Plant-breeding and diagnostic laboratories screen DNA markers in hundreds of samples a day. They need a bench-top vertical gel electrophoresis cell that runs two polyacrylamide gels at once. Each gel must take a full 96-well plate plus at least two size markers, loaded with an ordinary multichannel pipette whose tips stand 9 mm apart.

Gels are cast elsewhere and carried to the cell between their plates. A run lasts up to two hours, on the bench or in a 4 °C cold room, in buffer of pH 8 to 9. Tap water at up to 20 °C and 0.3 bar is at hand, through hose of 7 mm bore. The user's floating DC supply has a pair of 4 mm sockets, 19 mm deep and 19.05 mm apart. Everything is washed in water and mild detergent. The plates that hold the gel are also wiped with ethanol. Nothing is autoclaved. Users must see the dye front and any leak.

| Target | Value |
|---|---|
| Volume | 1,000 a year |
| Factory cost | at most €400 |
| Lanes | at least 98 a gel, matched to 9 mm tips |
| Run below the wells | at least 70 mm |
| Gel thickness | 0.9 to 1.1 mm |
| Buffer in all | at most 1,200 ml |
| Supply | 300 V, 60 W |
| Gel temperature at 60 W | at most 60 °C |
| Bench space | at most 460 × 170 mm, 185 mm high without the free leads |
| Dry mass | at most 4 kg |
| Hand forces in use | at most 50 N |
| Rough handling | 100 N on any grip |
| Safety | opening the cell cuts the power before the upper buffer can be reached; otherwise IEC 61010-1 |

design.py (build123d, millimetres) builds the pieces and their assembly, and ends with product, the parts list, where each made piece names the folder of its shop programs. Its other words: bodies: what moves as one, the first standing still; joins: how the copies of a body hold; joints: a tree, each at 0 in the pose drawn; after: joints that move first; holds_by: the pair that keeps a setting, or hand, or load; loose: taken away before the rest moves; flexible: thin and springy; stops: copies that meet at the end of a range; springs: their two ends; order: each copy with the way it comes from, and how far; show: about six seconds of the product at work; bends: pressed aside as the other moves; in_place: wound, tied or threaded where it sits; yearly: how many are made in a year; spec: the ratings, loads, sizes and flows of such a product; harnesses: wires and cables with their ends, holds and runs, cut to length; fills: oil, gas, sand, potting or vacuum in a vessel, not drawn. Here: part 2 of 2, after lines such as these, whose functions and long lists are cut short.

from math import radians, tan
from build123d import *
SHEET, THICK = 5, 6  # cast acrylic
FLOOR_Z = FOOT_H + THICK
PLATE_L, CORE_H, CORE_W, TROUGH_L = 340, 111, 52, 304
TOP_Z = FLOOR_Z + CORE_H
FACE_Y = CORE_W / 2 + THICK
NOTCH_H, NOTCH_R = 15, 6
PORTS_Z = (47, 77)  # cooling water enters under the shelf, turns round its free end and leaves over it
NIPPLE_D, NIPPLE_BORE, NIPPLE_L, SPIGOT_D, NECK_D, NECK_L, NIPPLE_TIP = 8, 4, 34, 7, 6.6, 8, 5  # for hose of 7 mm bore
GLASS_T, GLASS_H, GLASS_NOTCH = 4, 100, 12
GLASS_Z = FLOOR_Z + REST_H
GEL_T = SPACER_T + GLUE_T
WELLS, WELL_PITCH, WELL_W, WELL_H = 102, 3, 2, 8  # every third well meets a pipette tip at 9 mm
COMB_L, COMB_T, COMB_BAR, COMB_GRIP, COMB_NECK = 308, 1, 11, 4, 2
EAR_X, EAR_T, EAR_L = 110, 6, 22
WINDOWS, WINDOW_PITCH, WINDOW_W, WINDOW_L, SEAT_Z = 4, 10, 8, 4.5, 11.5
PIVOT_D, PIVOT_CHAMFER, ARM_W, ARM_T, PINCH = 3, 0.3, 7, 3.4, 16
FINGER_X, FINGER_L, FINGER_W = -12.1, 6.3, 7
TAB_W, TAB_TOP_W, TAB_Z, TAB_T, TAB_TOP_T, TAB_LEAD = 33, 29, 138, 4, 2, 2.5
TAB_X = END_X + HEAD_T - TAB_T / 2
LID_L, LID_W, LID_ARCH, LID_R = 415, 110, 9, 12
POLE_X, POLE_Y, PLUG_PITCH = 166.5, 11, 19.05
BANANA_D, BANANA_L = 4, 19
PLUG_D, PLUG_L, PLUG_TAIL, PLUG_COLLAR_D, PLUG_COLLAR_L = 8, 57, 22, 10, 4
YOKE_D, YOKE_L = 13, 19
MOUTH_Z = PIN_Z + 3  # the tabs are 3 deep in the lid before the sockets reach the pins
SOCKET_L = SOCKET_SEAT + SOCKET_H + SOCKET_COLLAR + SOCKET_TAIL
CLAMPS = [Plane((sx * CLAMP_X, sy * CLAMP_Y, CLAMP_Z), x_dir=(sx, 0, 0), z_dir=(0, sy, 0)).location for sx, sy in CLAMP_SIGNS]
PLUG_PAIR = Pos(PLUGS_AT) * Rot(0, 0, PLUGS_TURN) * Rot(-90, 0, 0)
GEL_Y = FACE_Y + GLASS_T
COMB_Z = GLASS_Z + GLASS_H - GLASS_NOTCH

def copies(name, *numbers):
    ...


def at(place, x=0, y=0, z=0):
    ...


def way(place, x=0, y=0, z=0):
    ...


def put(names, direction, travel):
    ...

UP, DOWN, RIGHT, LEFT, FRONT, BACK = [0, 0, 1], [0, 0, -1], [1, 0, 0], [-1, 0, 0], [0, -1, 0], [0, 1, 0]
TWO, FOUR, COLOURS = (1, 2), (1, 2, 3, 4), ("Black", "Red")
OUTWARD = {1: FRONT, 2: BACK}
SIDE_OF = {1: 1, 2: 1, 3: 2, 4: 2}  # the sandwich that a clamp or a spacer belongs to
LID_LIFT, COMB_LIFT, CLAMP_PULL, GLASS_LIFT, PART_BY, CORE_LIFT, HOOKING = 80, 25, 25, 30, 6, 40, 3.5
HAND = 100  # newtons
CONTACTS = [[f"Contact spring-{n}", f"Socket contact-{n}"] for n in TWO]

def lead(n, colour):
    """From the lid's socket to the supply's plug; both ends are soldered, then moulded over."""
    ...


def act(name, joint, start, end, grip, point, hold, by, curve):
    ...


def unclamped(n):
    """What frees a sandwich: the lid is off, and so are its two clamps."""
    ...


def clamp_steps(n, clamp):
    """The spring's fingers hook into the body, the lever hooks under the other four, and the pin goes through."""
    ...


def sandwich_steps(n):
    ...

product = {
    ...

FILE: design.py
    "joins": [
        *[[copy, "Base-1", "glue"] for copy in copies("Foot", *FOUR) + copies("Plate rest", *FOUR) + copies("Core guide", *TWO) + copies("Long wall", *TWO) + copies("Short wall", *TWO)],
        *[[f"Core guide-{n}", f"Short wall-{n}", "glue"] for n in TWO],
        *[[f"Short wall-{m}", f"Long wall-{n}", "glue"] for m in TWO for n in TWO],
        *[[f"Tray cover-{n}", wall, "glue"] for n in TWO for wall in (f"Long wall-{n}", "Short wall-1", "Short wall-2")],
        *[[copy, f"Core panel-{n}", "glue"] for copy in ("Core end-1", "Terminal end-1", "Core floor-1", "Core floor-2", "Shelf-1") for n in TWO],
        *[[f"Core floor-{n}", copy, "glue"] for copy in ("Core end-1", "Terminal end-1") for n in TWO],
        *[[f"Wire carrier-{n}", f"Core floor-{n}", "glue"] for n in TWO],
        *[[f"End cover-{n}", copy, "glue"] for n, panel, end in ((1, 1, "Terminal end-1"), (2, 2, "Terminal end-1"), (3, 2, "Core end-1"), (4, 1, "Core end-1")) for copy in (f"Core panel-{panel}", end)],
        ["Shelf-1", "Core end-1", "glue"], ["Lid guide-1", "Terminal end-1", "glue"], ["Lid guide-2", "Core end-1", "glue"],
        *[[f"Hose nipple-{n}", "Core end-1", "glue"] for n in TWO],
        *[[copy, "Lid guide-1", "press"] for copy in ("Insert-1", "Insert-2", "Riser sleeve-1")],
        ["Anode-1", "Wire carrier-1", "tie"], ["Cathode-1", "Wire carrier-2", "tie"],  # laced through the holes
        *[[f"Gasket-{n}", f"Core panel-{n}", "press"] for n in TWO],
        *[[f"Spacer-{n}", f"Notched plate-{SIDE_OF[n]}", "glue"] for n in FOUR],
        *[[f"Pivot pin-{n}", f"Clamp body-{n}", "press"] for n in FOUR],
        *[[f"{pin}-{n}", f"Contact spring-{n + before}", "stake"] for pin, before in (("Terminal pin", 0), ("Plug pin", 2)) for n in TWO],
        *[[f"Lid skirt-{n}", "Lid-1", "glue"] for n in TWO],
        *[[f"{colour} socket-1", f"Socket contact-{n}", "overmould"] for n, colour in enumerate(COLOURS, 1)],
        *[[f"{colour} plug-1", f"Plug pin-{n}", "overmould"] for n, colour in enumerate(COLOURS, 1)],
        *[[f"{colour} plug-1", "Yoke-1", "press"] for colour in COLOURS],
    ],
    "joints": [
        # The glass stands on the tray's rests, so the core goes in and out bare
        {"name": "core", "type": "slide", "on": "tray", "moves": "core", "at": [0, 0, FLOOR_Z], "axis": UP, "range": [0, CORE_LIFT], "loose": True,
         "after": {**unclamped(1), **unclamped(2), **{f"{joint} {n}": lift for n in TWO for joint, lift in (("comb", COMB_LIFT), ("sandwich", GLASS_LIFT))}}},
        {"name": "lid", "type": "slide", "on": "core", "moves": "lid", "at": [POLE_X, 0, TOP_Z], "axis": UP, "range": [0, LID_LIFT], "loose": True, "holds_by": CONTACTS[0]},
        *[{"name": f"sandwich {n}", "type": "slide", "on": "tray", "moves": f"sandwich {n}", "at": [0, OUTWARD[n][1] * GEL_Y, GLASS_Z], "axis": UP, "range": [0, GLASS_LIFT], "loose": True,
           "after": unclamped(n)} for n in TWO],
        *[{"name": f"flat plate {n}", "type": "slide", "on": f"sandwich {n}", "moves": f"flat plate {n}", "at": [0, OUTWARD[n][1] * GEL_Y, GLASS_Z], "axis": OUTWARD[n], "range": [0, PART_BY], "loose": True,
           "after": {**unclamped(n), f"sandwich {n}": GLASS_LIFT}} for n in TWO],
        *[{"name": f"comb {n}", "type": "slide", "on": f"sandwich {n}", "moves": f"comb {n}", "at": [0, OUTWARD[n][1] * GEL_Y, COMB_Z], "axis": UP, "range": [0, COMB_LIFT], "loose": True, "after": {"lid": LID_LIFT}} for n in TWO],
        *[{"name": f"clamp {n}", "type": "slide", "on": f"sandwich {SIDE_OF[n]}", "moves": f"clamp {n}", "at": at(clamp), "axis": way(clamp, x=1), "range": [0, CLAMP_PULL], "loose": True,
           "after": {f"pinch {n}": PINCH}, "holds_by": [f"Clamp body-{n}", f"Flat plate-{SIDE_OF[n]}"]} for n, clamp in enumerate(CLAMPS, 1)],
        # The range on the cell; a clamp that is taken off shuts 10 degrees further, onto its lugs
        *[{"name": f"pinch {n}", "type": "hinge", "on": f"clamp {n}", "moves": f"lever {n}", "at": at(clamp), "axis": way(clamp, y=-1), "range": [0, PINCH]} for n, clamp in enumerate(CLAMPS, 1)],
    ],
    "stops": [
        *[{"joint": f"pinch {n}", "at": 0, "between": [f"Clamp lever-{n}", f"Core panel-{SIDE_OF[n]}"]} for n in FOUR],
        *[{"joint": f"pinch {n}", "at": PINCH, "between": [f"Clamp lever-{n}", f"Clamp body-{n}"]} for n in FOUR],
    ],
    "springs": [{"copy": f"Clamp spring-{n}", "from": [f"clamp {n}", at(clamp, x=FINGER_X, z=SEAT_Z)], "to": [f"lever {n}", at(clamp, x=FINGER_X, z=-SEAT_Z)]} for n, clamp in enumerate(CLAMPS, 1)],
    "bends": CONTACTS,
    "harnesses": [lead(n, colour) for n, colour in enumerate(COLOURS, 1)],
    "order": [
        {"put": ["Base-1"]},
        put(copies("Foot", *FOUR), DOWN, 10),
        put(copies("Long wall", *TWO), UP, 10),
        put(copies("Short wall", *TWO), UP, 40),
        put(copies("Plate rest", *FOUR) + copies("Core guide", *TWO), UP, 40),
        put(copies("Tray cover", *TWO), UP, 40),
        *[{"group": f"terminal {n}", "steps": [{"put": [f"Contact spring-{n}"]}, put([f"Terminal pin-{n}"], DOWN, BANANA_L), put([f"Wave washer-{n}"], DOWN, 10), put([f"Washer-{n + 2}"], DOWN, 10)]} for n in TWO],
        {"group": "head", "steps": [{"put": ["Lid guide-1"]}, put(copies("Insert", *TWO), UP, 40)]},
        {"group": "core", "steps": [
            {"put": ["Core panel-2"]},
            put(["Core end-1", "Terminal end-1"], FRONT, 10),
            put(["Core floor-1", "Shelf-1", "Core floor-2"], FRONT, 60),
            put(["Core panel-1"], FRONT, 10),
            put(copies("End cover", 1, 2), RIGHT, 20),
            put(copies("End cover", 3, 4), LEFT, 20),
            put(["Wire carrier-1"], DOWN, 20),
            put(["Wire carrier-2"], UP, 40),
            put(copies("Hose nipple", *TWO), LEFT, 10),
            put(["Lid guide-2"], LEFT, NIPPLE_L),
            put(["@head"], RIGHT, 20),
            put(copies("Washer", *TWO), UP, 40),
            {"put": ["Cathode-1", "Anode-1"], "in_place": "threaded"},
            {"put": ["Riser sleeve-1"], "in_place": "threaded"},
            *[put([f"@terminal {n}"], UP, 40) for n in TWO],
            *[put([f"Gasket-{n}"], OUTWARD[n], 10) for n in TWO]]},
        put(["@core"], UP, CORE_LIFT),
        *[step for n in TWO for step in (sandwich_steps(n), {"put": [f"@sandwich {n}"], "path": [[0, 1.5 * OUTWARD[n][1], 0], [0, 0, CORE_H]]})],
        *[step for n, clamp in enumerate(CLAMPS, 1) for step in (clamp_steps(n, clamp), put([f"@clamp {n}"], way(clamp, x=1), CLAMP_PULL))],
        # Each lead is soldered on first, and the socket and plug bodies are then moulded round it, not slid on
        *[{"group": f"{colour} socket", "steps": [{"put": [f"Socket contact-{n}"]}, put([f"{colour} socket-1"], UP, 35)]} for n, colour in enumerate(COLOURS, 1)],
        {"group": "lid", "steps": [{"put": ["Lid-1"]}, put(copies("Lid skirt", *TWO), DOWN, 10), *[put([f"@{colour} socket"], UP, 25) for colour in COLOURS]]},
        put(["@lid"], UP, LID_LIFT),
        *[{"group": f"{colour} plug", "steps": [{"put": [f"Contact spring-{n + 2}"]}, put([f"Plug pin-{n}"], way(PLUG_PAIR, z=1), BANANA_L), put([f"{colour} plug-1"], way(PLUG_PAIR, z=1), 30)]} for n, colour in enumerate(COLOURS, 1)],
        {"group": "plugs", "steps": [{"put": ["Yoke-1"]}, *[put([f"@{colour} plug"], way(PLUG_PAIR, z=1), PLUG_L + BANANA_L + 5) for colour in COLOURS]]},
        put(["@plugs"], UP, 20),
    ],
    "show": [
        {"move": {"lid": LID_LIFT}, "seconds": 1},
        {"move": {"comb 1": COMB_LIFT, "comb 2": COMB_LIFT}, "seconds": 0.8},
        {"move": {"pinch 1": PINCH, "pinch 2": PINCH}, "seconds": 0.4},
        {"move": {"clamp 1": CLAMP_PULL, "clamp 2": CLAMP_PULL}, "seconds": 0.7},
        {"move": {"clamp 1": 0, "clamp 2": 0}, "seconds": 0.7},
        {"move": {"pinch 1": 0, "pinch 2": 0}, "seconds": 0.4},
        {"move": {"comb 1": 0, "comb 2": 0}, "seconds": 0.8},
        {"move": {"lid": 0}, "seconds": 1},
    ],
    "fills": [{"in": "Base-1", "of": "water", "litres": 0.6}, {"in": "Core floor-2", "of": "water", "litres": 0.42}],  # running buffer
    "spec": {
        "size": [None, None, MOUTH_Z + SOCKET_L], "volts": 300, "watts": 60,  # limits, with cooling water and for a floating supply only: a tipped lid can leave the contacts closed
        "flows": [{"of": "water", "bar": 0.3, "bore": NIPPLE_BORE, **{mouth: [2 - NIPPLE_L - TROUGH_L / 2, 0, z] for mouth, z in zip(("in", "out"), PORTS_Z)}}],
        "mates": [["Plug pin-1", "4 mm plug"], ["Socket contact-1", "4 mm socket"]],
        "wetted": ["Base-1", "Long wall-1", "Core panel-1", "Core floor-2", "Gasket-1", "Lid guide-1", "Notched plate-1", "Flat plate-1", "Spacer-1", "Comb-1", "Cathode-1", "Anode-1", "Riser sleeve-1",
                   "Short wall-1", "Plate rest-1", "Core guide-1", "Shelf-1", "Hose nipple-1", "Core end-1", "Terminal end-1", "Core floor-1", "Wire carrier-1", "Tray cover-1", "End cover-1"],
        "meets": ["water"], "range_c": [4, 55],  # buffer of pH 8 to 9
        "loads": [{"on": "Lid guide-1", "newtons": HAND, "way": RIGHT, "at": [TAB_X, 0, TAB_Z - 3]},
                  {"on": "Lid-1", "newtons": HAND, "way": DOWN, "at": [LID_L / 2 - 10, 0, TOP_Z + SHEET]},
                  {"joint": "pinch 1", "newtons": HAND}],
        "acts": [
            act("lift bare core into tray", "core", CORE_LIFT, 0, "Core panel-1", [0, -FACE_Y, TOP_Z - NOTCH_H - 5], "Base-1", [], [[CORE_LIFT, -8.5], [0, -8.5]]),
            act("lower sandwich onto rests", "sandwich 1", GLASS_LIFT, 0, "Flat plate-1", [0, -GEL_Y - GEL_T - GLASS_T, TOP_Z - 6], "Core panel-1", [], [[GLASS_LIFT, -6.5], [0, -6.5]]),
            act("spring clamp", "pinch 1", 0, PINCH, "Clamp lever-1", at(CLAMPS[0], x=16, z=-20), "Clamp body-1", ["Clamp spring-1"], [[0, 22], [PINCH, 37]]),
            act("slide pinched clamp on", "clamp 1", CLAMP_PULL, 0, "Clamp body-1", at(CLAMPS[0], x=16, z=20), "Flat plate-1", [["Clamp body-1", "Flat plate-1"]], [[CLAMP_PULL, 0.3], [0, 0.5]]),
            act("pull comb", "comb 1", 0, COMB_LIFT, "Comb-1", [EAR_X, EAR_L - 8 - GEL_Y, COMB_Z + COMB_BAR - 5], "Core panel-1", ["suction"], [[0, 0.2], [1, 4], [WELL_H, 1], [WELL_H + COMB_NECK, 0.2], [COMB_LIFT, 0.2]]),
            act("press lid on", "lid", LID_LIFT, 0, "Lid-1", [POLE_X + 25, 0, TOP_Z + SHEET], "Base-1", CONTACTS, [[LID_LIFT, -3.5], [5, -3.5], [2.5, 12], [2, 10], [0, 10]]),
            {"act": "plug leads into supply", "mate": "4 mm socket", "from": BANANA_L, "to": 0, "grip": "Yoke-1", "at": at(PLUG_PAIR, z=PLUG_L - YOKE_L / 2), "by": ["Contact spring-3", "Contact spring-4"],
             "curve": [[BANANA_L, 0], [16.5, 0], [14, 15.5], [13.5, 13.5], [0, 13.5]], "source": "worked"},
            act("pull lid off", "lid", 0, LID_LIFT, "Lid-1", [LID_L / 2 - 5, 0, TOP_Z], "Lid guide-1", CONTACTS, [[0, 17], [2, 17], [5, 3.5], [LID_LIFT, 3.5]]),
            act("prise plates apart", "flat plate 1", 0, PART_BY, "Flat plate-1", [0, -GEL_Y - GEL_T, TOP_Z - 5], "Notched plate-1", ["suction"], [[0, 0], [0.5, 10], [2, 1], [PART_BY, 0.5]]),
        ],
    },
}
